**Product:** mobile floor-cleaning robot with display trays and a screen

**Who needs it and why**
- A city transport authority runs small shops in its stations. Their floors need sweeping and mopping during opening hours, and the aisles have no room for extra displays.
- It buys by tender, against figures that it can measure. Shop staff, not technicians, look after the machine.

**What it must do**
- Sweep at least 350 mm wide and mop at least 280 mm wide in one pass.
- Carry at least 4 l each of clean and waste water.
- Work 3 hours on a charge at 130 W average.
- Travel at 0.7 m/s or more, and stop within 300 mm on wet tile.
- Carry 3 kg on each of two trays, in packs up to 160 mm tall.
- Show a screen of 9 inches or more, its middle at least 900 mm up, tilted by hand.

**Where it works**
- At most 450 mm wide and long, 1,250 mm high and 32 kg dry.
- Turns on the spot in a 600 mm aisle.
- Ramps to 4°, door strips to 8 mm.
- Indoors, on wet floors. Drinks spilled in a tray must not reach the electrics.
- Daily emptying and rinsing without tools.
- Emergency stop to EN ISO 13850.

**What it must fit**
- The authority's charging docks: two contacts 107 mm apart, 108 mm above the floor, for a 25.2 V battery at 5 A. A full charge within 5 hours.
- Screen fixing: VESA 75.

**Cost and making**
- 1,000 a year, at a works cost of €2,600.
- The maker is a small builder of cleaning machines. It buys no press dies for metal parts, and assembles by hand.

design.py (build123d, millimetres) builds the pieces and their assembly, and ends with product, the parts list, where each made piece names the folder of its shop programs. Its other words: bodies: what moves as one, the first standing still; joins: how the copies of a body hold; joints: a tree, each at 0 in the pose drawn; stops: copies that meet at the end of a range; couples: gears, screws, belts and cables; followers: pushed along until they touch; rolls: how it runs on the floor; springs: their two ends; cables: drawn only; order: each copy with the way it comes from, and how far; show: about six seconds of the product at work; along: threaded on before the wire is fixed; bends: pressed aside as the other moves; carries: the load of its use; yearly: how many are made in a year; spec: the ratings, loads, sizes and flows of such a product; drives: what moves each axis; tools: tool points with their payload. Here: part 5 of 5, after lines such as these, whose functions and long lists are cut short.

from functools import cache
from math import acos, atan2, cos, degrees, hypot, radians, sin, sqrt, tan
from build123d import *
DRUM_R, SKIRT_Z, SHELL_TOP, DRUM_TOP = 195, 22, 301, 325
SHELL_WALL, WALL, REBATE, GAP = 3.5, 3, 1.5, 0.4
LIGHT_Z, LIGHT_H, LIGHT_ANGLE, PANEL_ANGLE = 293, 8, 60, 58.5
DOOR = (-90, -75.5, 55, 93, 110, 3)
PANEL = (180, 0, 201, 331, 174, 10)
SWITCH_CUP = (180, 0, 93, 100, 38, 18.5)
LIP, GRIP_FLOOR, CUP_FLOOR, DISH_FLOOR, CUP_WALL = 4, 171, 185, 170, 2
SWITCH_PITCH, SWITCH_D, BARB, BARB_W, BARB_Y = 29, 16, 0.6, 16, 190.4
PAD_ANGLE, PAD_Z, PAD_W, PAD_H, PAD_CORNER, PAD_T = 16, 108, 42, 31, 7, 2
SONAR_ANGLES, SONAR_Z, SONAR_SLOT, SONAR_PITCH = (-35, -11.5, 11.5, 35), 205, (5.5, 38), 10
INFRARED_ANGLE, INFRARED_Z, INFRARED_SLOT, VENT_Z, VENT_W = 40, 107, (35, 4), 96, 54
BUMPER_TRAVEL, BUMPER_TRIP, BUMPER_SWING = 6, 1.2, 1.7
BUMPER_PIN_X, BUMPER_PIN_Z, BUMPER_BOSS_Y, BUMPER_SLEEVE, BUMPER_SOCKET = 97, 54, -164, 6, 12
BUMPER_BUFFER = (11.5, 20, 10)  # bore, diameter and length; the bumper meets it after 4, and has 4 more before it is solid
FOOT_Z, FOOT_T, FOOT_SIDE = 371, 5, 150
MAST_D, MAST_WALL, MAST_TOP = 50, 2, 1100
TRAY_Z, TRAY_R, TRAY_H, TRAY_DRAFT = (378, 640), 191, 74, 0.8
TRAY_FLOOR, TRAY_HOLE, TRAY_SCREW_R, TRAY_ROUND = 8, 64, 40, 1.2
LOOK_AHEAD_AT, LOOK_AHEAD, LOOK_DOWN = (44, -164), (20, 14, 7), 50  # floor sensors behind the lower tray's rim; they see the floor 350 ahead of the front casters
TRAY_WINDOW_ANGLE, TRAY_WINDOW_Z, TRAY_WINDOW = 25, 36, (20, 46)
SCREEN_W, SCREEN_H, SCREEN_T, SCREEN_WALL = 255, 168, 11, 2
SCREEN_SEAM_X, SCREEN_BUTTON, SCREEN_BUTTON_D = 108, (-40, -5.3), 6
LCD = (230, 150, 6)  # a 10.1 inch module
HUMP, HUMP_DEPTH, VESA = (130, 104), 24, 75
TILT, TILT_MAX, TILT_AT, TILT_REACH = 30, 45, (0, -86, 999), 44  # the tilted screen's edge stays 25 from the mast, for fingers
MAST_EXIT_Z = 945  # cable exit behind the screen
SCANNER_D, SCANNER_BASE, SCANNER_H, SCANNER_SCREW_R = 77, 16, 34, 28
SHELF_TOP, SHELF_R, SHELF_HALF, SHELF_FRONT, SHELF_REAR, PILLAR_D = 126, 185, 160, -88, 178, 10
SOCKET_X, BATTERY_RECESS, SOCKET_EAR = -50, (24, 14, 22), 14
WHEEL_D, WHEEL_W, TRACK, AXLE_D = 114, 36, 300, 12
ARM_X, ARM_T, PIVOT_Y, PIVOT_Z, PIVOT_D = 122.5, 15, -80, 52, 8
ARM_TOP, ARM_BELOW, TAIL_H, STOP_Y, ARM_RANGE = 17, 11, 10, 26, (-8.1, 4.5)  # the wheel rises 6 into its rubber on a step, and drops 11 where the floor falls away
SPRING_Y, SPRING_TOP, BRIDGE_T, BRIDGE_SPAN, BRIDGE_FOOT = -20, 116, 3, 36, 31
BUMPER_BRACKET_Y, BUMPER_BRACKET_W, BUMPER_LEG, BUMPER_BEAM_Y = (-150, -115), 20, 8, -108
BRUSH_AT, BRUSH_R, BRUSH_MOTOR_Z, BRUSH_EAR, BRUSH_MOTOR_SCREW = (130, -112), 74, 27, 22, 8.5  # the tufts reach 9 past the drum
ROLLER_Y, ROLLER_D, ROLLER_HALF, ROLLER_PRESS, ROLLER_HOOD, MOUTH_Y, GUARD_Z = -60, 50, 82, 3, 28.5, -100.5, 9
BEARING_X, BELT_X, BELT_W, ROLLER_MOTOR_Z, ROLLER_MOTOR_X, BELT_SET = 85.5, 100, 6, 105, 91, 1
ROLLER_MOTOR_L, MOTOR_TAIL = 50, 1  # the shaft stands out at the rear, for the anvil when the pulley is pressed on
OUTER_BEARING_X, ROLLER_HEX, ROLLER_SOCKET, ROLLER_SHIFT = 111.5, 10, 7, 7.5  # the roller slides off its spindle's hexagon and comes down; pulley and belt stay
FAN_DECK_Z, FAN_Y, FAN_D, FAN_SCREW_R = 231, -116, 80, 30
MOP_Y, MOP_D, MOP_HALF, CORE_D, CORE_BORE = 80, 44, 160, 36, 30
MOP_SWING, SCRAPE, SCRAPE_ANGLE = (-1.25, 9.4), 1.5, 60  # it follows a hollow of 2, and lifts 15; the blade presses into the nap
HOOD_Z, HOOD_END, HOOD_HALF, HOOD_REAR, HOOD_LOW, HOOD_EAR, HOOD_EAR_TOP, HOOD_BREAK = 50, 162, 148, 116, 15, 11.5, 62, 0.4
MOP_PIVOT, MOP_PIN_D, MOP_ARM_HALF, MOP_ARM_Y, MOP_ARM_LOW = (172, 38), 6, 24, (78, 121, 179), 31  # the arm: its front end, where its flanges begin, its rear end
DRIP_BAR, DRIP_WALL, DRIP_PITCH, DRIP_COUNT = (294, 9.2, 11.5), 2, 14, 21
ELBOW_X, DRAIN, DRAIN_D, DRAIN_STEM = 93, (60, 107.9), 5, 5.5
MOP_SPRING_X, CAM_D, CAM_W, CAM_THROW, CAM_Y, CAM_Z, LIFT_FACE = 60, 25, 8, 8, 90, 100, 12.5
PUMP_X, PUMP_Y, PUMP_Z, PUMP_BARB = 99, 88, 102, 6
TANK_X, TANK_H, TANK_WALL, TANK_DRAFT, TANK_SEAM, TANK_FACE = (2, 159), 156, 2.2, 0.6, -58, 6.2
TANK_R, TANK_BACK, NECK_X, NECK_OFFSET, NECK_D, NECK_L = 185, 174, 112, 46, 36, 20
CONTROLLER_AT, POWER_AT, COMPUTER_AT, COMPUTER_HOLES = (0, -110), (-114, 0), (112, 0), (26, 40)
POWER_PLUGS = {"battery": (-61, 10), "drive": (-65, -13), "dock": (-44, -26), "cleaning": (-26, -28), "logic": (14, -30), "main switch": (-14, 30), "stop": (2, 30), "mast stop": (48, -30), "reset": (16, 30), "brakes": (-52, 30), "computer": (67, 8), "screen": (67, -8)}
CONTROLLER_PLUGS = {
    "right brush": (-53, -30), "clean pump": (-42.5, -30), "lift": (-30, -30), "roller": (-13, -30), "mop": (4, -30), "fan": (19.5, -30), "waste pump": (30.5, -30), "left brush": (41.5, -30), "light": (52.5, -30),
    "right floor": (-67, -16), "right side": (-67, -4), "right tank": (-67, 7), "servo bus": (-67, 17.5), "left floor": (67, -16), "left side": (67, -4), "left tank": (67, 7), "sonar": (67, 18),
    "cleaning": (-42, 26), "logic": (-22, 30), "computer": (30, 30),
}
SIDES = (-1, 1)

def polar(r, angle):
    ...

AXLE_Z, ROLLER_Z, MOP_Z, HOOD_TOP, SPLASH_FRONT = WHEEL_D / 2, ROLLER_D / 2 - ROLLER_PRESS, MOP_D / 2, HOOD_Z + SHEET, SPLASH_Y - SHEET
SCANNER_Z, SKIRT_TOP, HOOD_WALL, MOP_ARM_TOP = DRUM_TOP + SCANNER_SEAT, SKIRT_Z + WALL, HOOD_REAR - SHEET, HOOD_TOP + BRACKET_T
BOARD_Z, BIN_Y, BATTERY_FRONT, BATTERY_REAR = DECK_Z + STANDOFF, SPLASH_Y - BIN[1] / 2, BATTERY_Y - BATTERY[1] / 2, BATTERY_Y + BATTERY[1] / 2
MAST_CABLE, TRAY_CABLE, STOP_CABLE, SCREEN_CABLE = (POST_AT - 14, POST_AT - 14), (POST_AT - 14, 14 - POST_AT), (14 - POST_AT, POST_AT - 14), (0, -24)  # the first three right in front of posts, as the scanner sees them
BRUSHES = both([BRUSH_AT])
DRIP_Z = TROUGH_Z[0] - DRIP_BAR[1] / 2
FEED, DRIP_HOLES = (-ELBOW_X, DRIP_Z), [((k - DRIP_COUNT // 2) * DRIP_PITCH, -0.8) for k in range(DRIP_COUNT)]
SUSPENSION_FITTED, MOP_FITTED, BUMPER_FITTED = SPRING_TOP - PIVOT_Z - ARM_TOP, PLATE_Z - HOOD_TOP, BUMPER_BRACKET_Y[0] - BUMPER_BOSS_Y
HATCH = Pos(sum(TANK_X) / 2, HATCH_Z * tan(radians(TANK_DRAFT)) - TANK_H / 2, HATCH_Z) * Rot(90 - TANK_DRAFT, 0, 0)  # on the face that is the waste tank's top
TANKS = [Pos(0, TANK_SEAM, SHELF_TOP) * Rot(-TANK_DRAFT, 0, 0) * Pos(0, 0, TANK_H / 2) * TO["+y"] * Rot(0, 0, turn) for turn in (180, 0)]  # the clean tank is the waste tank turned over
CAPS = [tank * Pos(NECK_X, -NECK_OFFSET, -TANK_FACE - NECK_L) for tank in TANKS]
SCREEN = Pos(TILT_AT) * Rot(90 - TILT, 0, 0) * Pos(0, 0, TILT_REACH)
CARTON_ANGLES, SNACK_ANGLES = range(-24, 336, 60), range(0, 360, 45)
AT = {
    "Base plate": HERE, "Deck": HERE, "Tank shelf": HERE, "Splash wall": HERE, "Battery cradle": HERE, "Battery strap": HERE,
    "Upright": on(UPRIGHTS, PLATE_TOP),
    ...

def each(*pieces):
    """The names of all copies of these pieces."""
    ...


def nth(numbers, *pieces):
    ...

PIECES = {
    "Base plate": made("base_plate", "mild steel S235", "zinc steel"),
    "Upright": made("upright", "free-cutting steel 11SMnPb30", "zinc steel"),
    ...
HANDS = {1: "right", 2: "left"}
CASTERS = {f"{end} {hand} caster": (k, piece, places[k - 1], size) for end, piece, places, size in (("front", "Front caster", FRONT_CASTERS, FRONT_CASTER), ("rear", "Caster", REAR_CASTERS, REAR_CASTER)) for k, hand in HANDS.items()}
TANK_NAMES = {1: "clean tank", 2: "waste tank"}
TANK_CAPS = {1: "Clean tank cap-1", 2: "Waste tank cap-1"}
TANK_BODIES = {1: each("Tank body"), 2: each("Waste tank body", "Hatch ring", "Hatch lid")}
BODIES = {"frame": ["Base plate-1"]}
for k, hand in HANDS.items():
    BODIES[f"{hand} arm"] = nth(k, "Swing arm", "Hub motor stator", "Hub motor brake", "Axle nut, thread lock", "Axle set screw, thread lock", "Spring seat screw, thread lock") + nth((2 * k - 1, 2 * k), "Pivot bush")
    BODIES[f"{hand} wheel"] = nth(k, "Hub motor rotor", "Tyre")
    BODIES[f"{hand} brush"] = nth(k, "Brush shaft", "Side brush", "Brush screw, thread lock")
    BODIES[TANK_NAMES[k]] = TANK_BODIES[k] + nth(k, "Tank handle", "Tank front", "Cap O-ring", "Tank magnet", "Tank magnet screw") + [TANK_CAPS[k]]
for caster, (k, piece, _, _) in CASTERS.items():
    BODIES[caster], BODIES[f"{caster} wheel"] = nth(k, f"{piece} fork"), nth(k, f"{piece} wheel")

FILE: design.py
BODIES |= {
    "sweeping roller": each("Roller spindle", "Roller shaft", "Roller brush", "Roller set screw", "Roller bearing inner ring", "Roller pulley", "Pulley set screw, thread lock"),
    "roller motor": each("Roller motor shaft", "Motor pulley"),
    "impeller": each("Impeller"),
    "mop unit": each("Mop hood", "Mop end plate", "End plate screw", "Mop stub", "Idle stub screw, thread lock", "Mop motor screw, thread lock", "Mop bearing inner ring", "Mop gearmotor", "Lead bush", "Stub plug", "Trough", "Scraper", "Scraper screw, thread lock", "Drip bar", "Dip tube",
                     "Mop arm", "Mop arm screw, thread lock", "Arm clinch nut", "Mop bush", "Lift yoke", "Yoke screw, thread lock", "Hood clinch nut", "End plate stud", "End plate nut", "Thumb screw", "Feed elbow", "Drain elbow", "Drain seal")
                     + nth((5, 6), "Spring seat screw, thread lock") + nth((3, 4), "Spring seat nut"),
    "mop roller": each("Mop core", "Mop sleeve", "Drive plug", "Mop motor shaft", "Mop bearing outer ring"),
    "lift cam": each("Lift shaft", "Lift cam", "Cam set screw, thread lock"),
    "bumper": each("Bumper", "Bumper pin", "Bumper clip"),
    "scanner head": each("Laser scanner head"),
    "screen": each("Screen housing", "Display", "Media player", "Screen socket", "Screen socket nut", "Screen button", "Screen insert", "Screen ear", "Ear screw", "Friction washer", "Tilt bolt", "Wave washer", "Tilt knob"),
    "service panel": each("Service panel", "Panel magnet"),
    "mop door": each("Mop door", "Mop button", "Door magnet"),
    "dust bin": each("Dust bin", "Filter"),
}


def joined(how, firsts, seconds):
    """Pairs each of the first copies with its share of the second."""
    return [[a, seconds[k * len(seconds) // len(firsts)], how] for k, a in enumerate(firsts)]


JOINS = [
    *joined("press", each("Shelf stud"), each("Tank shelf")), *joined("press", each("Standoff"), each("Deck")),  # self-clinching
    *joined("press", each("Pivot bush"), each("Swing arm")), *joined("press", each("Mop bush"), each("Mop arm")), *joined("press", each("Dowel"), each("Base plate")),
    *joined("press", each("Buffer", "Bump rubber"), each("Stop screw") * 2), *joined("press", each("Bumper pin"), each("Bumper")),
    *joined("press", each("Motor pulley"), each("Roller motor shaft")),
    *joined("press", each("Mop bearing inner ring"), each("Mop stub")), *joined("press", nth((2, 3), "Roller bearing inner ring"), each("Roller spindle")),
    *joined("press", each("Sealing plug"), ["Top cover-1", *each("Tray")]), *joined("press", each("Post grommet", "Lid grommet", "Sensor lead grommet"), each("Top cover")), ["Stub plug-1", "Mop end plate-1", "press"],
    *joined("glue", nth((1, 2), "Bumper buffer"), each("Bumper bracket")), ["Bumper buffer-3", "Skirt post-1", "press"],
    *joined("press", each("Trunk grommet"), each("Deck")), *joined("press", each("Lead grommet"), each("Base plate")), ["Mast grommet-1", "Mast-1", "press"],  # buttoned in behind their lips
    ["Lead bush-1", "Mop end plate-2", "press"], ["Screen button-1", "Screen housing-1", "glue"],
    *joined("press", each("Wall clinch nut"), each("Splash wall")),  # self-clinching
    *joined("press", each("Hood clinch nut", "End plate stud"), each("Mop hood")), *joined("press", each("Arm clinch nut"), each("Mop arm")),  # self-clinching
    *joined("press", each("Screen insert"), each("Screen housing")), *joined("press", each("Guard insert"), each("Roller housing")),  # knurled, and set with heat
    ["Filter-1", "Dust bin-1", "rests"], ["Switch cup-1", "Drum shell-1", "snap"], *joined("solder", each("Feed elbow", "Drain elbow"), each("Mop hood")),
    *joined("weld", each("Tank front", "Tank handle"), each("Tank body", "Waste tank body") * 2), ["Hatch ring-1", "Waste tank body-1", "weld"],  # hot-plate weld
    *joined("clamp", each("Tray collar", "Screen arm"), each("Mast")),
    *joined("glue", each("Grip", "Side window", "Front cover", "Line laser", "Wall sensor", "Light guide", "Light strip", "Charging pad", "Ultrasonic sensor", "Infrared sensor"), each("Drum shell")),
    *joined("glue", each("Mop button", "Door magnet"), each("Mop door")),
    *joined("glue", nth((1, 2), "Tray window"), ["Tray-1"]), *joined("glue", ["Tray window-3", "Amber tray window-1"], ["Tray-2"]),
    *joined("glue", each("Display", "Media player"), each("Screen housing")), *joined("glue", each("Antenna", "Scanner seal"), each("Top cover")), *joined("glue", each("Look-ahead sensor"), ["Tray-1"]),  # by adhesive tape
    *joined("glue", each("Panel magnet"), each("Service panel")), *joined("glue", each("Tank sensor"), each("Splash wall")), *joined("glue", each("Filter gasket", "Silencer"), each("Fan deck")),
    *joined("glue", each("Drive plug", "Mop sleeve"), each("Mop core")),  # the roller is changed as one
    ["Throat gasket-1", "Tank shelf-1", "glue"], ["Battery pad-1", "Battery-1", "glue"], ["Squeegee-1", "Roller guard-1", "glue"],
    ["Trough-1", "Drip bar-1", "rests"], ["Dip tube-1", "Drain seal-1", "press"], ["Drain seal-1", "Mop hood-1", "glue"],
    ["Dip tube-1", "Trough-1", "glue"], ["Drip bar-1", "Mop hood-1", "glue"],  # by an elastic sealant, which lets plastic and steel grow apart
    *joined("rests", each("Snack box"), ["Tray-1"]), *joined("rests", each("Pale carton", "Blue carton"), ["Tray-2"]),
]

X, Y, Z = [1, 0, 0], [0, 1, 0], [0, 0, 1]
RIGHT, FRONT, BELOW = [-1, 0, 0], [0, -1, 0], [0, 0, -1]


def joint(name, kind, carrier, at, axis, **more):
    return {"name": name, "type": kind, "on": carrier, "moves": name, "at": at, "axis": axis, **more}


JOINTS, STOPS_MET, SPRINGS, DRIVES = [], [], [], []
for (k, hand), s, (x, y) in zip(HANDS.items(), SIDES, BRUSHES):
    JOINTS += [
        joint(f"{hand} arm", "hinge", "frame", (s * ARM_X, PIVOT_Y, PIVOT_Z), X, range=ARM_RANGE),
        joint(f"{hand} wheel", "hinge", f"{hand} arm", (s * TRACK / 2, 0, AXLE_Z), X),
        joint(f"{hand} brush", "hinge", "frame", (x, y, BRUSH_MOTOR_Z), Z),
        joint(TANK_NAMES[k], "slide", "frame", (s * NECK_X, 0, SHELF_TOP), Y, range=(0, 300), comes_out=True),  # its pot magnet holds it to the splash wall
    ]
    STOPS_MET += [{"joint": f"{hand} arm", "at": at, "between": nth(k, "Swing arm", rubber)} for at, rubber in zip(ARM_RANGE, ("Buffer", "Bump rubber"))]
    STOPS_MET += [{"joint": TANK_NAMES[k], "at": 0, "between": [f"Tank magnet-{k}", "Splash wall-1"]}]
    SPRINGS += [
        {"copy": f"Suspension spring-{k}", "from": [f"{hand} arm", (s * ARM_X, SPRING_Y, PIVOT_Z + ARM_TOP)], "to": ["frame", (s * ARM_X, SPRING_Y, SPRING_TOP)]},
        {"copy": f"Mop spring-{k}", "from": ["mop unit", (s * MOP_SPRING_X, MOP_Y, HOOD_TOP)], "to": ["frame", (s * MOP_SPRING_X, MOP_Y, HOOD_TOP + MOP_FITTED)]},
        {"copy": f"Bumper spring-{k}", "from": ["bumper", (s * BUMPER_PIN_X, BUMPER_BOSS_Y, BUMPER_PIN_Z)], "to": ["frame", (s * BUMPER_PIN_X, BUMPER_BRACKET_Y[0], BUMPER_PIN_Z)]},
    ]
    DRIVES += [
        {"joint": f"{hand} wheel", "by": nth(k, "Hub motor stator", "Hub motor rotor"), "rated": 2.5, "peak": 5, "speed": 804, "brake": True},
        {"joint": f"{hand} brush", "by": nth(k, "Brush gearmotor", "Brush shaft"), "rated": 0.2, "peak": 0.5, "speed": 900},
    ]
for caster, (_, _, (x, y), (d, trail, h)) in CASTERS.items():
    JOINTS += [joint(caster, "hinge", "frame", (x, y, h - 6), Z), joint(f"{caster} wheel", "hinge", caster, (x, y + trail, d / 2), X)]
JOINTS += [
    joint("sweeping roller", "hinge", "frame", (0, ROLLER_Y, ROLLER_Z), X),
    joint("roller motor", "hinge", "frame", (ROLLER_MOTOR_X, ROLLER_Y, ROLLER_MOTOR_Z), X),
    joint("impeller", "hinge", "frame", (0, FAN_Y, FAN_DECK_Z + 35), Z),
    joint("lift cam", "hinge", "frame", (-LIFT_FACE - 8, CAM_Y, CAM_Z), X, range=(0, 180)),
    joint("mop unit", "hinge", "frame", (0, *MOP_PIVOT), RIGHT, range=MOP_SWING),  # a level floor stops it at 0, short of the cam
    joint("mop roller", "hinge", "mop unit", (0, MOP_Y, MOP_Z), X),
    joint("bumper", "turn-slide", "frame", (0, BUMPER_BRACKET_Y[0] + BUMPER_LEG / 2, BUMPER_PIN_Z), Y, about=Z, range={"slide": (0, BUMPER_TRAVEL), "turn": (-BUMPER_SWING, BUMPER_SWING)}, after={"bumper.slide": BUMPER_TRAVEL / 2}),
    joint("scanner head", "hinge", "frame", (0, 0, SCANNER_Z + SCANNER_BASE), Z),
    joint("screen", "hinge", "frame", TILT_AT, X, range=(TILT - TILT_MAX, TILT), holds_by=["Friction washer-2", "Screen arm-1"]),
    joint("service panel", "slide", "frame", (0, DRUM_R, PANEL[2]), Y, range=(0, 450), loose=True),  # it stands in its rebate, and two magnets hold it to the tank shelf's edge
    joint("mop door", "slide", "frame", (-DRUM_R, MOP_Y, DOOR[2]), RIGHT, range=(0, 100), loose=True),  # it stands in its rebate on a ledge, and two magnets hold it to the frame
    joint("dust bin", "slide", "frame", (0, BIN_Y, SHELF_TOP), Y, range=(0, 200), comes_out=True, after={"clean tank": 300, "waste tank": 300}),  # the tanks shut it in
]
STOPS_MET += [
    {"joint": "dust bin", "at": 0, "between": ["Filter-1", "Fan deck-1"]},
    {"joint": "bumper.slide", "at": 0, "between": ["Bumper clip-1", "Bumper bracket-1"]}, {"joint": "bumper.slide", "at": BUMPER_TRAVEL, "between": ["Bumper-1", "Bumper buffer-1"]},
    *({"joint": "screen", "at": at, "between": ["Screen ear-2", "Tilt stop screw-1"]} for at in (TILT - TILT_MAX, TILT)),
]
DRIVES += [
    {"joint": "sweeping roller", "by": each("Roller motor", "Roller motor shaft"), "rated": 0.15, "peak": 0.5, "speed": 6000},  # at the roller, after the 2.5:1 belt
    {"joint": "mop roller", "by": each("Mop gearmotor", "Mop motor shaft"), "rated": 0.8, "peak": 2, "speed": 1200},
    {"joint": "lift cam", "by": each("Lift gearmotor", "Lift shaft"), "rated": 0.6, "peak": 1.2, "speed": 60},
    {"joint": "impeller", "by": each("Fan", "Impeller"), "rated": 0.02, "peak": 0.04, "speed": 90000},
    {"joint": "scanner head", "by": each("Laser scanner base", "Laser scanner head"), "rated": 0.005, "peak": 0.01, "speed": 3600},
]

RED, BLACK, GREY, YELLOW, HOSE = "red rubber", "black rubber", "grey rubber", "yellow rubber", "clear"
PLUG_Z = BOARD_Z + 6


def power(plug, shift=0):
    u, v = POWER_PLUGS[plug]
    return POWER_AT[0] - v, POWER_AT[1] + u + shift, PLUG_Z


def control(plug, shift=0):
    u, v = CONTROLLER_PLUGS[plug]
    return CONTROLLER_AT[0] + u, CONTROLLER_AT[1] + v + shift, PLUG_Z


def cable(d, finish, *way):
    """Straight runs between corners, bent at 3.2 diameters. After a body's name the cable hangs free, and is fast to that body from the next bend on."""
    body, corners = "frame", []
    for step in way:
        if isinstance(step, str):
            body = step
        else:
            corners.append((body, Vector(step)))
    runs = [(b - a).normalized() for (_, a), (_, b) in zip(corners, corners[1:])]
    through = [(*corners[0], runs[0])]
    for (before, _), (body, at), come, go in zip(corners, corners[1:], runs, runs[1:]):
        reach = 3.2 * d * tan(radians(come.get_angle(go) / 2))
        if reach > 0.2:
            through += [(body, at - come * reach, come)] * (before == body) + [(body, at + go * reach, go)]
    through.append((*corners[-1], runs[-1]))
    return {"d": d, "finish": finish, "through": [[body, [round(v, 2) for v in at], [round(v, 4) for v in heading]] for body, at, heading in through]}


def extended(run, *through):
    return {**run, "through": run["through"] + list(through)}


def hose_loop(x, *on_hood):
    """From a pump's inner barb, down through the base plate, to an elbow on the mop hood."""
    return {"d": 6, "finish": HOSE, "through": [["frame", (x, PUMP_Y - 9, PUMP_Z), FRONT], ["frame", (x, PUMP_Y - 27.5, PUMP_Z - 18.5), BELOW], *(["mop unit", *point] for point in on_hood)]}


def to_switch(k, high):
    """Down behind the lift, and into the back of one of the three switches."""
    x, z = k * SWITCH_PITCH, SWITCH_CUP[2]
    return (x, CUP_FLOOR - 36, high), (x, CUP_FLOOR - 36, z), (x, CUP_FLOOR - 26, z)


def in_shell(r, angle, z):
    return (*polar(r, angle), z)


def past_grip(s):
    """Down the shell's side, from the notch in its flange and round the back of the grip."""
    return [(s * x, -34, z) for x, z in ((177, 314), (177, 264), (GRIP_FLOOR - 4.2, 246), (GRIP_FLOOR - 4.2, 186), (177, 168))]


def sonar_link(a, b):
    ends = [Rot(0, 0, angle) * Pos(s * 12, -181, SONAR_Z) for angle, s in ((a, 1), (b, -1))]
    return {"d": 2.5, "finish": GREY, "through": [["frame", tuple(end.position), tuple(Plane(end).x_dir)] for end in ends]}


def on_screen(y, z, heading, x=0):
    return ["screen", tuple((SCREEN * Pos(x, y, z)).position), tuple(Plane(SCREEN).from_local_coords(Vector(heading)) - SCREEN.position)]


# Supply rails, from the power board
#   battery    25.2 V (29.4 full), 15 A fuse, 2.5 mm2; charged at 5 A from the two pads through a diode
#   drive      25.2 V behind the soft-start MOSFET and the stop relay, in series: 10 A peak to the servo driver, 1.5 mm2
#   cleaning   from the drive rail through a 7 A fuse to the controller board, 1 mm2; there each switched outlet has its own fuse, 0.5 A on 0.14 mm2 and 3 A on 0.34 mm2
#   release    25.2 V behind its own 1 A fuse, ahead of the 15 A one, through the key switch to the servo driver's brake release input, 0.34 mm2
#   switched   25.2 V behind a 3 A fuse and the main switch: the 12 V converters, the controller board, and the relay coil through both stop buttons
#   12 V 2 A   navigation computer, whose USB sockets feed the scanner, the line laser and the speaker
#   12 V 2 A   media player and display
#   5 V 2 A    made on the controller board: its 3.3 V regulator, encoders and sensors
# Drivers and inputs; each cable below is named for what it reaches
#   hub motors, with Hall sensors and encoders    servo driver, 2 x 15 A peak; commanded over the CAN servo bus
#   wheel brakes    the servo driver's brake outputs, in the motors' cables; their springs close them whenever the drive rail is off, unless the key stands at "release"
#   brushes, sweeping roller, mop, pumps, light strip    one low-side switch each on the controller board; encoder lines run in the motors' cables
#   fan    its own driver, with a speed command and a tacho line from the controller board
#   mop lift, with encoder and limit switches    H-bridge on the controller board, which limits it to 1 A
#   cliff, bumper, infrared, wall, sonar and tank sensors    controller board inputs
#   look-ahead floor sensors    on the sonar bus; a drop, or a low thing in the way, brakes the robot, which needs 260 from 0.8 m/s on a wet floor. It backs and turns at 0.1 m/s at most, as it does if one of them is silent
#   stop buttons    in series, each with two contacts: one opens the relay's coil and the other the MOSFET's gate, so every motor but the scanner's loses its supply and the brakes close
#   key switch at "reset"    the controller tries each of the two alone and reads the drive rail; then it closes the relay dry, and the MOSFET ramps the rail up in 20 ms
#   key switch at "release"    opens both brakes, whatever the stop buttons, the main switch and the main fuse do, so that the robot can be pushed; the robot stops work with a tenth of its charge left for this
# The drivers chop the battery's voltage down to the motors' 24 V
# The leads of what is bonded in the shell are tied to its wall, come up through its flange, and are plugged from above before the lid goes on
# The mop motor's lead is threaded through its stub before its plug is crimped on; every other plug passes its holes
CABLES = [
    cable(6, RED, power("battery"), (-124, -86, 312), (-97, -122, 324), (-105, -121, 104), (SOCKET_X, -75, 106), (SOCKET_X, BATTERY_FRONT - 11, 106)),  # battery
    cable(5, RED, power("drive"), (-101, -113.9, 314.3), (-98, -122, 281), (-98, -95.5, 281)),  # wheel supply
    cable(2.5, GREY, control("servo bus"), (-84, -92.5, 308), (-86, -109, 310), (-86, -109, 284), (-86, -95.5, 284)),  # servo bus
    cable(3, RED, power("dock", -2), (-74, -46, 308), (-76, -80, 316), in_shell(184, -24, 316), in_shell(185, -24, PAD_Z), (-53, -170, PAD_Z), (-53, -184.5, PAD_Z)),  # right charging pad

    cable(3, BLACK, power("dock", 2), (-72, -42, 308), (-73, -73, 318), (75, -73, 318), in_shell(184, 24, 316), in_shell(185, 24, PAD_Z), (53, -170, PAD_Z), (53, -184.5, PAD_Z)),  # left charging pad
    cable(5, BLACK, (-135, -95.5, 196), (-135, -113, 196), (-133, -113, 104), (-108, -80, 104), (-108, -39, 104), (-91, 0, 110), "right arm", (-91, 0, AXLE_Z), (-108, 0, AXLE_Z)),  # right wheel
    cable(5, BLACK, (-88, -95.5, 196), (-88, -112, 196), (-80, -111, 97), (107, -116, 97), (108, -80, 104), (108, -39, 104), (91, 0, 110), "left arm", (91, 0, AXLE_Z), (108, 0, AXLE_Z)),  # left wheel
    cable(4, RED, power("cleaning"), (-42, -26, 308), control("cleaning")),  # cleaning supply
    cable(3, RED, power("logic"), (-22, 14, 308), control("logic")),  # logic supply
    cable(3, RED, power("computer"), (-122, 92, 308), (122, 92, 308), (122, 44, 308)),  # computer supply
    cable(2.5, GREY, control("computer"), (30, -46, 308), (76, -46, 308), (80, -62, 308), (100, -62, 308), (100, -44, 308)),  # computer link
    cable(4, GREY, (110, -44, 308), (110, -70, 308), (78, -70, 314), (72, -36, 314), (20, -14, 309), (0, 0, 309), (0, 0, SCANNER_Z)),  # scanner
    cable(1.2, GREY, (98, 44, 310), (98, 110, 316), (-50, 110, 320), (-50, 123, 321.4)),  # right antenna
    cable(1.2, GREY, (104, 44, 310), (104, 115, 316.6), (82, 130, 321.2), (80, 130, 321.4)),  # left antenna
    cable(2.5, BLACK, (122, -44, 308), (122, -100, 310), (98, -114, 312), (96, -114, 108), (60, -128, 104), (0, -117, 104), (0, -117, 80)),  # speaker
    cable(3, BLACK, power("main switch"), (-169, -14, 308), (-168, -10, 270), (-165, 27, 243), (-164, 39, 116), (-138, 82, 118), (-112, 126, 119), (-70, 142, 119), *to_switch(-1, 118)),  # main switch
    cable(3, YELLOW, power("stop"), (-172, 2, 308), (-164, 4, 270), (-165, 37, 245), (-165, 48, 113), (-135, 75, 113), (-121, 119, 117), (-108, 142, 119), (-60, 148, 122), *to_switch(0, 122)),  # stop button
    cable(4, YELLOW, power("mast stop"), (*STOP_CABLE, PLUG_Z), (*STOP_CABLE, FOOT_Z - 6), (-6, 9, FOOT_Z - 6), (-6, 9, MAST_TOP - 60), (0, 0, MAST_TOP - 40), (0, 0, MAST_TOP + WALL - 26)),  # upper stop button
    cable(2.5, GREY, power("reset"), (-168, 16, 308), (-170, 16, 270), (-165, 42, 245), (-165, 53, 119), (-134, 79, 121), (-70, 136, 122.5), (0, 143, 122.5), *to_switch(1, 122)),  # key switch
    cable(2.5, RED, power("brakes"), (-158, -52, 308), (-146, -96, 308), (-114, -104, 305), (-92, -111, 305), (-92, -111, 279), (-92, -95.5, 279)),  # brake release
    cable(2.5, BLACK, control("right brush"), (-53, -155, 308), (-95, -128, 307), (-94, -130, 90), (-130, -112, 98), (-130, -112, 77)),  # right brush
    cable(2.5, BLACK, control("left brush"), (41.5, -156, 308), (94, -131, 312), (94, -131, 100), (130, -112, 100), (130, -112, 77)),  # left brush
    cable(2.5, BLACK, control("clean pump"), (-42.5, -156, 308), (-99, -126, 315), (-99, -126, 120), (-100, -70, 121), (-99, 60, 121), (-99, 156, 120), (-99, 156, 102), (-99, 146, 102)),  # clean pump
    cable(2.5, BLACK, control("waste pump"), (30.5, -164, 308), (99, -128, 317), (98, -126, 122), (99, -67, 121), (99, 60, 121), (99, 156, 120), (99, 156, 102), (99, 146, 102)),  # waste pump
    cable(3, BLACK, control("lift"), (-30, -166, 308), (-80, -124, 316), (-77, -125, 120), (-63, -60, 120.5), (-46, -20, 121.7), (-54, 70, 121.7), (-54, 70, 100), (-33.5, 70, 100)),  # mop lift
    cable(3, BLACK, control("roller"), (-13, -164, 308), (-79, -120, 318), (-79, -118, 114), (-66, -64, 114), (0, ROLLER_Y, 114), (ROLLER_MOTOR_X - ROLLER_MOTOR_L, ROLLER_Y, 114)),  # roller motor
    cable(2.5, BLACK, control("mop"), (4, -174, 308), (100, -120, 318), (101, -117, 111), (112, -80, 112), (111, 0, 96), (111, 60, 96), (152, 65, 100), "mop unit", (152, 64, 62), (171, 64, 55), (174, 59, 36), (172.3, 80, 22), (152.5, 80, 22)),  # mop motor
    cable(3, BLACK, control("fan"), (19.5, -164, 308), (81, -124, 316), (81, -120, 273), (50, -116, 273), (24, -116, 273)),  # fan
    cable(2, GREY, control("light"), (52.5, -154, 308), in_shell(178, 21.7, 308), in_shell(178, 21.7, LIGHT_Z), in_shell(186.7, 21.7, LIGHT_Z)),  # light strip
    cable(6, HOSE, (-112, -122.5, 142), (-112, -122.5, 114), (-108, -60, 115), (-105, 20, 104), (-105, 50, 102), (-105, 80, 102)),  # clean hose
    cable(6, HOSE, (112, -122.5, 234), (112, -122.5, 118), (109, -60, 116), (105, 20, 106), (105, 50, 102), (105, 80, 102)),  # waste hose
    cable(2.5, GREY, (116, 44, 310), (116, 98, 313), (-140, 98, 315), (-172, 30, 315), *past_grip(-1), (-177, -34, 150), (-177, -15.5, 150)),  # line laser
    cable(2, GREY, control("left side", -2), (84, -116, 308), (124, -108, 313), *past_grip(1), (188.5, 0, 112), (188.5, 0, 91)),  # wall sensor
    cable(2.5, GREY, control("sonar"), (82, -92, 308), (80, -130, 320), in_shell(180, 25.5, 314), in_shell(183, 25.5, 266), in_shell(183, 35, 250), in_shell(183, 35, 228)),  # sonar
    cable(2.5, GREY, control("sonar", 3), (80, -89, 308), (80, -73, 305.5), (48, -73, 305.5), (48, -60, 311.5), (*TRAY_CABLE, 311.5), (*TRAY_CABLE, FOOT_Z - 4), (48, -78, FOOT_Z - 4),
          (48, -92, TRAY_Z[0] - 0.5), (44, -125, TRAY_Z[0] - 0.5), (44, -140, TRAY_Z[0] + 4), (44, -157, TRAY_Z[0] + 4)),  # left look-ahead sensor
    cable(2, GREY, *((s * x, LOOK_AHEAD_AT[1] + 3, TRAY_Z[0] + z) for s in SIDES for x, z in ((34, 4), (26, 4), (12, -0.2))[::-s])),  # on to the right one
    cable(2, GREY, control("right floor", -3), (-84, -129, 308), (-84, -129, 96), (-60, -160, 92), (-24, -179, 92), (-24, -179, 80)),  # right front cliff sensor
    cable(2, GREY, control("right floor"), (-83, -126, 308), (-83, -126, 92), (-97, -108, 91), (-97, -108, 80)),  # right bumper switch
    cable(2, GREY, control("right floor", 3), (-90, -123, 308), (-86, -123, 92), (-145, -92, 92), (-162, -69, 94), (-162, -69, 80)),  # right side cliff sensor
    cable(2, GREY, control("right floor", 1.5), (-93, -124.5, 309), (-95, -122, 122), (-95.5, -70, 122.5), (-95, 60, 122), (-92, 152, 122), (-92, 152, 80)),  # right rear cliff sensor
    cable(2, GREY, control("right side", 2), (-80, -112, 308), (-84, -150, 313), in_shell(183, -26.5, 313), in_shell(185, -26.5, INFRARED_Z), in_shell(185.5, -33.8, INFRARED_Z)),  # right infrared sensor
    cable(2, GREY, control("right tank"), (-79, -103, 308), (-82, -111, 304), (-82, -111, 270), (-69, -92, 264), (-69, -68, 264)),  # right tank sensor
    cable(2, GREY, control("left floor", -3), (84, -129, 308), (84, -129, 96), (60, -160, 92), (24, -179, 92), (24, -179, 80)),  # left front cliff sensor
    cable(2, GREY, control("left floor"), (83, -126, 308), (83, -126, 92), (97, -108, 91), (97, -108, 80)),  # left bumper switch
    cable(2, GREY, control("left floor", 3), (91, -123, 308), (92, -111, 92), (148, -88, 92), (162, -69, 94), (162, -69, 80)),  # left side cliff sensor
    cable(2, GREY, control("left floor", 1.5), (93, -124.5, 309), (95, -122, 122), (95.5, -70, 122.5), (95, 60, 122), (92, 152, 122), (92, 152, 80)),  # left rear cliff sensor
    cable(2, GREY, control("left side", 2), (80, -112, 308), (84, -150, 313), in_shell(183, 26.5, 313), in_shell(185, 26.5, INFRARED_Z), in_shell(185.5, 33.8, INFRARED_Z)),  # left infrared sensor
    cable(2, GREY, control("left tank"), (81, -103, 308), (83, -111, 304), (82, -114, 270), (69, -92, 264), (69, -68, 264)),  # left tank sensor
    hose_loop(-ELBOW_X, ((-ELBOW_X, 102, 64), Y), ((-ELBOW_X, HOOD_REAR + 5, 45), BELOW), ((-ELBOW_X, HOOD_REAR + 5, DRIP_Z + 13.5), BELOW)),  # feed hose
    hose_loop(ELBOW_X, ((ELBOW_X, DRAIN[1] - 19, 59), Y), ((DRAIN[0] + 13.5, DRAIN[1], HOOD_TOP + 5), RIGHT)),  # drain hose
    *(sonar_link(a, b) for a, b in zip(SONAR_ANGLES, SONAR_ANGLES[1:])),
    extended(cable(4, BLACK, power("screen"), (-106, 84, PLUG_Z), (10, 84, PLUG_Z), (*MAST_CABLE, PLUG_Z), (*MAST_CABLE, FOOT_Z - 6), (6, 9, FOOT_Z - 6), (6, 9, MAST_EXIT_Z - 60), (0, 4, MAST_EXIT_Z - 30), (0, 4, MAST_EXIT_Z), (0, -28, MAST_EXIT_Z)),
             on_screen(SCREEN_CABLE[1] - 22, -HUMP_DEPTH - 34, (0, 1, 0.2)), on_screen(SCREEN_CABLE[1], 6 - HUMP_DEPTH, Z)),  # screen, by a barrel plug
    {"d": 5, "finish": HOSE, "through": [["clean tank", tuple(CAPS[0].position), Y], ["clean tank", (-NECK_X, -5, SHELF_TOP + TANK_WALL + 3), Y]]},  # pick-up hose, down to the tank's floor
    {"d": 0.5, "finish": GREY, "through": [on_screen(30, 10 - HUMP_DEPTH, (0, 1, 1)), on_screen(40, -1.5 - LCD[2], Z)]},  # display ribbon
    {"d": 1, "finish": RED, "through": [on_screen(SCREEN_CABLE[1], 13 - HUMP_DEPTH, (0, 1, 0.3)), on_screen(-10, 10 - HUMP_DEPTH, (0, 1, -1))]},  # socket to media player
    {"d": 1, "finish": RED, "through": [on_screen(SCREEN_CABLE[1], 13 - HUMP_DEPTH, (1, -1, 0)), on_screen(SCREEN_CABLE[1] - 8, -14, (1, -1, 0), 12), on_screen(SCREEN_CABLE[1] - 16, -1.5 - LCD[2], Z, 20)]},  # socket to backlight
    {"d": 0.8, "finish": GREY, "through": [on_screen(*SCREEN_BUTTON, (1, 0, -1), 8 - SCREEN_W / 2), on_screen(SCREEN_BUTTON[0], -8.25, X, -LCD[0] / 2), on_screen(SCREEN_BUTTON[0], -8.25, X, -55), on_screen(-10, 10 - HUMP_DEPTH, (1, 1, -0.4), -20)]},  # screen button
]


def put(copies, way=None, travel=30, **more):
    return {"put": copies, **({"from": list(way), "travel": travel} if way else {}), **more}


def group(name, steps, way=None, travel=60, **more):
    """Built aside, then put in as one."""
    return [{"group": name, "steps": steps}, put([f"@{name}"], way, travel, **more)]


def axis_of(place, sign=1):
    return [round(sign * v, 4) for v in Plane(place).z_dir]


def screwed(piece, numbers=None, travel=25):
    """Each of these screws comes along its own axis; those that point the same way go in one step."""
    steps = {}
    for k in numbers or range(1, len(AT[piece]) + 1):
        steps.setdefault(tuple(axis_of(AT[piece][k - 1])), []).append(f"{piece}-{k}")
    return [put(copies, way, travel) for way, copies in steps.items()]


def clinched(sheet, nuts, numbers=None):
    """A sheet with its self-clinching nuts, or a moulding with its inserts."""
    return [put([sheet]), *screwed(nuts, numbers, 8)]


def pair(k):
    return 2 * k - 1, 2 * k


def wheel_steps(k):
    out, inward = (RIGHT, X) if k == 1 else (X, RIGHT)
    arm = [put(nth(k, "Swing arm")), put(nth(2 * k - 1, "Pivot bush"), RIGHT), put(nth(2 * k, "Pivot bush"), X), *screwed("Spring seat screw, thread lock", [k]),
           put(nth(k, "Hub motor stator", "Hub motor brake", "Hub motor rotor", "Tyre"), out), put(nth(k, "Axle nut, thread lock"), inward), *screwed("Axle set screw, thread lock", [k])]
    return [
        *group(f"wheel unit {k}", arm, BELOW), put(nth(k, "Pivot pin"), out, 40), put(nth(k, "Pivot clip"), BELOW, 20),
        put(nth(k, "Bump rubber"), Y, 25), *group(f"travel stop {k}", [put(nth(k, "Stop screw")), put(nth(k, "Stop washer"), Z, 70), put(nth(k, "Buffer"), Z, 70)], BELOW, 70), put(nth(k, "Stop nut"), Z),
        put(nth(k, "Suspension spring"), Z), *group(f"bridge {k}", [put(nth(k, "Spring bridge")), *screwed("Spring seat screw, thread lock", [k + 2]), put(nth(k, "Spring seat nut"), Z)], Z), *screwed("Bridge screw, thread lock", pair(k)),
    ]


def caster_steps(piece, nuts):
    return [put(each(f"{piece} spacer"), BELOW), *(put(nth(k, f"{piece} stem", f"{piece} fork", f"{piece} wheel"), BELOW, 50) for k in HANDS), put(nth(nuts, "Caster nut"), Z)]


def brush_steps(k):
    return group(f"brush drive {k}", [put(nth(k, "Brush cup")), put(nth(k, "Brush gearmotor", "Brush shaft"), Z, 70), *screwed("Brush motor screw", pair(k))], BELOW)


def tank_steps(k):
    way = axis_of(TANKS[k - 1], -1)
    body, *hatch = TANK_BODIES[k]
    steps = [put([body]), *([put(hatch, axis_of(TANKS[1] * HATCH))] if hatch else []), put(nth(k, "Tank handle"), axis_of(TANKS[k - 1])), put(nth(k, "Tank front"), way), put(nth(k, "Tank magnet"), way), *screwed("Tank magnet screw", [k]), put([TANK_CAPS[k]], way), put(nth(k, "Cap O-ring"), way)]
    return group(TANK_NAMES[k], steps, Y, 320)


def radial(angle, sign=1):
    return [round(v, 4) for v in (*polar(sign, angle), 0)]


GLASS_WAY, PANE_WAYS = axis_of(SCREEN), [radial(s * TRAY_WINDOW_ANGLE, -1) for s in SIDES]
MOP_BEARINGS = ("Mop bearing inner ring", "Mop bearing outer ring")
ROLLER_BEARINGS = ("Roller bearing inner ring", "Roller bearing outer ring")
ORDER = [  # cables and hoses are laid and plugged as their ends go in, and have no steps here
    put(each("Base plate")), put(each("Dowel"), Z), put(each("Lead grommet", "Speaker"), BELOW), *screwed("Spring seat screw, thread lock", (7, 8)),
    put(each("Upright"), Z), *screwed("Upright screw, thread lock", range(1, 5)),
    *caster_steps("Front caster", (1, 2)),
    put(each("Bumper bracket", "Skirt post"), BELOW), put(nth((1, 2), "Bumper buffer"), FRONT), put(["Bumper buffer-3"], BELOW, 45),
    put(each("Pivot fork", "Bumper switch"), BELOW), *screwed("Fork screw, thread lock"), *screwed("Bumper bracket screw, thread lock"),
    *brush_steps(1), *brush_steps(2), *screwed("Brush cup screw"), *wheel_steps(1), *wheel_steps(2),
    put(each("Cliff sensor"), BELOW), *screwed("Sensor screw"), *group("roller housing", clinched("Roller housing-1", "Guard insert"), BELOW), *screwed("Housing screw"),
    *group("spindle", [put(each("Roller spindle")), put(nth(2, *ROLLER_BEARINGS), X, 40), put(each("Roller pulley"), X), *screwed("Pulley set screw, thread lock"), put(nth(3, *ROLLER_BEARINGS), X)], BELOW),
    *group("roller drive", [
        put(each("Motor bracket")), *group("roller motor", [put(each("Roller motor", "Roller motor shaft")), put(each("Motor pulley"), X)], RIGHT),  # the pulley is pressed on with the shaft's tail on the anvil, and then passes the bracket's slot
        *screwed("Roller motor screw, thread lock")], Z), *screwed("Motor bracket screw, thread lock"),
    put(each("Roller belt"), in_place="wound"),  # an endless belt, slipped over both pulleys and tensioned in the motor's slots
    *group("sweeping roller", [put(each("Roller shaft")), put(each("Roller brush"), X, 200), *screwed("Roller set screw"), put(nth(1, *ROLLER_BEARINGS), RIGHT)], path=[[-ROLLER_SHIFT, 0, 0], [0, 0, -60]]),  # as when the brush is changed
    *group("guard", [put(each("Roller guard")), put(each("Squeegee"), Y)], BELOW), *screwed("Guard screw"),
    *group("mop lift", [put(each("Lift bracket")), put(each("Lift gearmotor", "Lift shaft"), RIGHT), *screwed("Lift motor screw, thread lock"), put(each("Lift cam"), X), *screwed("Cam set screw, thread lock")], Z),
    *screwed("Lift bracket screw, thread lock"), put(each("Mop hanger"), BELOW), *screwed("Hanger screw, thread lock"),
    *group("mop unit", [
        *clinched("Mop hood-1", "Hood clinch nut"), put(["End plate stud-1"], X, 12), put(["End plate stud-2"], RIGHT, 12), put(each("Feed elbow"), Y), put(each("Drain elbow"), Z), put(each("Drain seal"), BELOW, 50),
        put(each("Scraper"), BELOW, 50), *screwed("Scraper screw, thread lock", travel=45), put(each("Drip bar"), FRONT),
        *screwed("Spring seat screw, thread lock", (5, 6)), put(nth((3, 4), "Spring seat nut"), BELOW),
        *group("mop arm", [*clinched("Mop arm-1", "Arm clinch nut"), put(["Mop bush-1"], RIGHT), put(["Mop bush-2"], X)], Z), *screwed("Mop arm screw, thread lock"),
        *group("mop drive", [put(["Mop stub-2"]), put(nth(2, *MOP_BEARINGS), RIGHT), put(["Mop end plate-2"], X), put(each("Mop gearmotor", "Mop motor shaft"), RIGHT), *screwed("Mop motor screw, thread lock"), put(each("Lead bush"), X)], X, 120),
        *screwed("End plate screw"), put(each("End plate nut"), X), put(each("Mop spring"), Z, 40)], BELOW, 70),
    put(each("Mop pin"), X, 65), put(each("Mop pin clip"), BELOW, 20), put(each("Lift yoke"), Z, 70), *screwed("Yoke screw, thread lock", travel=60), *caster_steps("Caster", (3, 4)),
    put(each("Pump"), Z), *screwed("Pump screw"), put(each("Battery strap", "Battery socket"), Z, 50), *screwed("Strap screw"), *screwed("Battery socket screw"),
    *group("tank bay", [
        put(each("Tank shelf")), put(each("Shelf stud"), Z), put(each("Throat gasket"), BELOW),
        *group("splash wall", [
            *clinched("Splash wall-1", "Wall clinch nut"), put(each("Tank dock", "Servo driver"), FRONT), *screwed("Dock screw"), *screwed("Driver screw"), put(each("Dock elbow"), FRONT), put(each("Tank sensor"), Y),
            *group("fan unit", [put(each("Fan deck")), put(each("Fan", "Impeller"), Z), *screwed("Fan screw"), put(each("Silencer"), X), put(each("Filter gasket"), BELOW)], FRONT), *screwed("Fan deck screw")], Z),
        *screwed("Splash wall screw"), put(each("Shelf pillar"), BELOW)], Z, 200),  # each pillar is spun onto its stud, and then screwed from under the base plate
    *screwed("Pillar screw, thread lock"),
    *group("deck", [put(each("Deck")), put(each("Standoff"), BELOW), put(each("Trunk grommet"), Z), put(each("Post"), Z), *screwed("Post screw, thread lock", range(1, 5))], Z),
    *screwed("Upright screw, thread lock", range(5, 9)), *screwed("Wall top screw"), put(each("Controller board", "Power board", "Navigation computer"), Z), *screwed("Board screw"),
    *group("shell", [
        put(each("Drum shell")), *(put([f"Ultrasonic sensor-{k + 1}"], radial(a, -1)) for k, a in enumerate(SONAR_ANGLES)), *(put([f"Infrared sensor-{k}"], radial(s * INFRARED_ANGLE, -1)) for k, s in zip(HANDS, SIDES)),
        put(each("Light strip"), Y), put(each("Line laser"), X), put(each("Light guide", "Front cover", "Charging pad"), FRONT), put(["Side window-1", "Grip-1"], RIGHT), put(["Grip-2", "Wall sensor-1"], X)], Z, 360),
    *screwed("Shell screw"),
    *group("switches", [put(each("Switch cup")), put(each("Stop button", "Main switch", "Reset button"), Y, 45), put(nth((1, 2, 3), "Switch nut"), FRONT)], Y),
    *group("bumper", [put(each("Bumper")), put(each("Bumper pin"), Y), put(each("Bumper spring"), Y, 70)], FRONT, 170),
    *(put(nth(k, "Bumper clip"), path=[[-s * 18, 0, 0], [0, 0, -60]]) for k, s in zip(HANDS, SIDES)), put(each("Skirt"), BELOW), *screwed("Skirt screw"),
    *(put(nth(k, "Side brush"), BELOW) for k in HANDS), *screwed("Brush screw, thread lock"),
    *group("lid", [put(each("Top cover")), put(each("Post grommet", "Lid grommet", "Sensor lead grommet", "Scanner seal"), Z), put(each("Laser scanner base", "Laser scanner head"), Z), *screwed("Scanner screw"), put(each("Antenna"), BELOW)], Z, 90),
    *screwed("Cover screw"), put(nth(range(1, 5), "Sealing plug"), Z),
    *group("mast foot", [put(each("Foot plate")), put(each("Mast socket"), Z), *screwed("Socket screw, thread lock")], Z),
    *group("lower tray", [put(["Tray-1"]), put(["Tray window-1"], PANE_WAYS[0]), put(["Tray window-2"], PANE_WAYS[1]), put(each("Look-ahead sensor"), BELOW)], Z, 80),
    *screwed("Tray screw", range(1, 5)), *screwed("Post screw, thread lock", range(5, 9), 40), put(nth(range(5, 9), "Sealing plug"), Z),
    put(each("Mast"), Z, 90), *screwed("Mast cross screw, thread lock", travel=70), *screwed("Mast set screw, thread lock"), put(each("Tray collar"), Z, 500), *screwed("Collar key screw, thread lock"), *screwed("Collar pinch screw"),
    *group("upper tray", [put(["Tray-2"]), put(["Amber tray window-1"], PANE_WAYS[0]), put(["Tray window-3"], PANE_WAYS[1]), put(nth(range(9, 13), "Sealing plug"), Z)], Z, 480), *screwed("Tray screw", range(5, 9)),
    put(each("Mast grommet"), FRONT), put(each("Screen arm"), Z, 140), *screwed("Arm key screw, thread lock"), *screwed("Arm pinch screw"),
    *group("mast stop", [put(each("Mast cap")), put(each("Mast stop button"), Z, 45), put(nth(4, "Switch nut"), BELOW)], Z), *screwed("Mast cap screw, thread lock"),
    *group("screen", [put(each("Screen housing")), put(each("Screen insert"), axis_of(SCREEN, -1)), put(each("Screen socket"), axis_of(SCREEN, -1)), put(each("Screen socket nut"), GLASS_WAY), put(each("Screen button"), RIGHT),
                      put(each("Media player"), GLASS_WAY), put(each("Display"), GLASS_WAY), put(each("Screen ear"), axis_of(SCREEN, -1)), *screwed("Ear screw")], GLASS_WAY),
    put(each("Friction washer"), BELOW, 50), *screwed("Tilt bolt", travel=50), *screwed("Tilt stop screw"), put(each("Wave washer"), X), put(each("Tilt knob"), X),
    *group("battery", [put(each("Battery cradle")), put(each("Battery"), Z, 70), put(each("Battery pad"), Z)], BELOW, 130), *screwed("Cradle screw"),
    *group("dust bin", [put(each("Dust bin")), put(each("Filter"), Z)], Y, 380), *tank_steps(1), *tank_steps(2), *group("service panel", [put(each("Service panel")), put(each("Panel magnet"), FRONT)], Y, 120),
    # trough, roller and idle end go in by the mop door, as they do after each wash
    *group("trough", [put(each("Trough")), put(each("Dip tube"), Z)], RIGHT, 360),
    *group("mop roller", [put(each("Mop core")), put(each("Drive plug"), X, 120), put(each("Mop sleeve"), X, 330)], RIGHT, 360),
    *group("idle end", [put(["Mop stub-1"]), put(nth(1, *MOP_BEARINGS), X), put(["Mop end plate-1"], RIGHT), *screwed("Idle stub screw, thread lock"), put(each("Stub plug"), RIGHT)], RIGHT), *screwed("Thumb screw"),
    *group("mop door", [put(each("Mop door")), put(each("Mop button"), RIGHT), put(each("Door magnet"), X)], RIGHT),
    *(put([copy], path=[[0, 0, TRAY_H - 8], radial(a, 160)]) for copy, a in zip(each("Snack box", "Pale carton", "Blue carton"), [*SNACK_ANGLES, *CARTON_ANGLES[0::2], *CARTON_ANGLES[1::2]])),
]

product = {
    "name": "Mobile floor-cleaning robot with display trays and screen",
    "yearly": 1000,
    "pieces": PIECES,
    "bodies": BODIES,
    "joins": JOINS,
    "joints": JOINTS,
    "stops": STOPS_MET,
    "springs": SPRINGS,
    "drives": DRIVES,
    "couples": [{"follows": "roller motor", "drive": "sweeping roller", "between": ["Motor pulley-1", "Roller pulley-1"], "belt": "Roller belt-1"}],  # it is the motor that drives the roller, 12 teeth to 30
    "followers": [{"joint": "mop unit", "between": ["Lift yoke-1", "Lift cam-1"], "toward": -1}],
    "bends": [nth(k, "Bump rubber", "Swing arm") for k in HANDS] + [[buffer, "Bumper-1"] for buffer in each("Bumper buffer")],
    "rolls": {"along": FRONT, "wheels": [[f"{hand} wheel", f"Tyre-{k}"] for k, hand in HANDS.items()] + [[f"{caster} wheel", f"{piece} wheel-{k}"] for caster, (k, piece, _, _) in CASTERS.items()]},
    "tools": [{"on": f"Tray-{k + 1}", "at": (0, 0, z + TRAY_FLOOR + WALL), "payload_kg": 3} for k, z in enumerate(TRAY_Z)],
    "carries": [{"on": [tray], "newtons": 30} for tray in each("Tray")],
    "cables": CABLES,
    "order": ORDER,
    "show": [
        {"move": {"screen": -12, "lift cam": 180, "scanner head": 360}, "seconds": 1},
        {"move": {"roll": 200, "right brush": 540, "left brush": -540, "sweeping roller": -1080, "impeller": 1440, "scanner head": 1080}, "seconds": 1.5, "steady": True},
        {"move": {"lift cam": 0, "screen": 20, "right brush": 900, "left brush": -900, "scanner head": 1440}, "seconds": 1},
        {"move": {"roll": 600, "right brush": 1800, "left brush": -1800, "sweeping roller": -2880, "mop roller": -1440, "impeller": 3600, "scanner head": 2520}, "seconds": 2.5, "steady": True},
        {"move": {"bumper.slide": BUMPER_BRACKET_Y[0] - BUMPER_BUFFER[2] - BUMPER_BOSS_Y, "screen": 0}, "seconds": 0.6},
    ],
    "spec": {"size": [390, 390, 1127], "grams": 27500, "volts": 25.2, "watts": 130, "run_hours": 3, "mates": [["Screen housing-1", "VESA 75"]],
             "flows": [{"of": "water", "bar": 0.3, "in": (FEED[0], HOOD_REAR + 5, DRIP_Z + 12), "out": (0, HOOD_WALL - DRIP_BAR[2] + 0.5, DRIP_Z - DRIP_HOLES[0][1]), "bore": 1}]},  # the stretch after the clean pump's hose
}
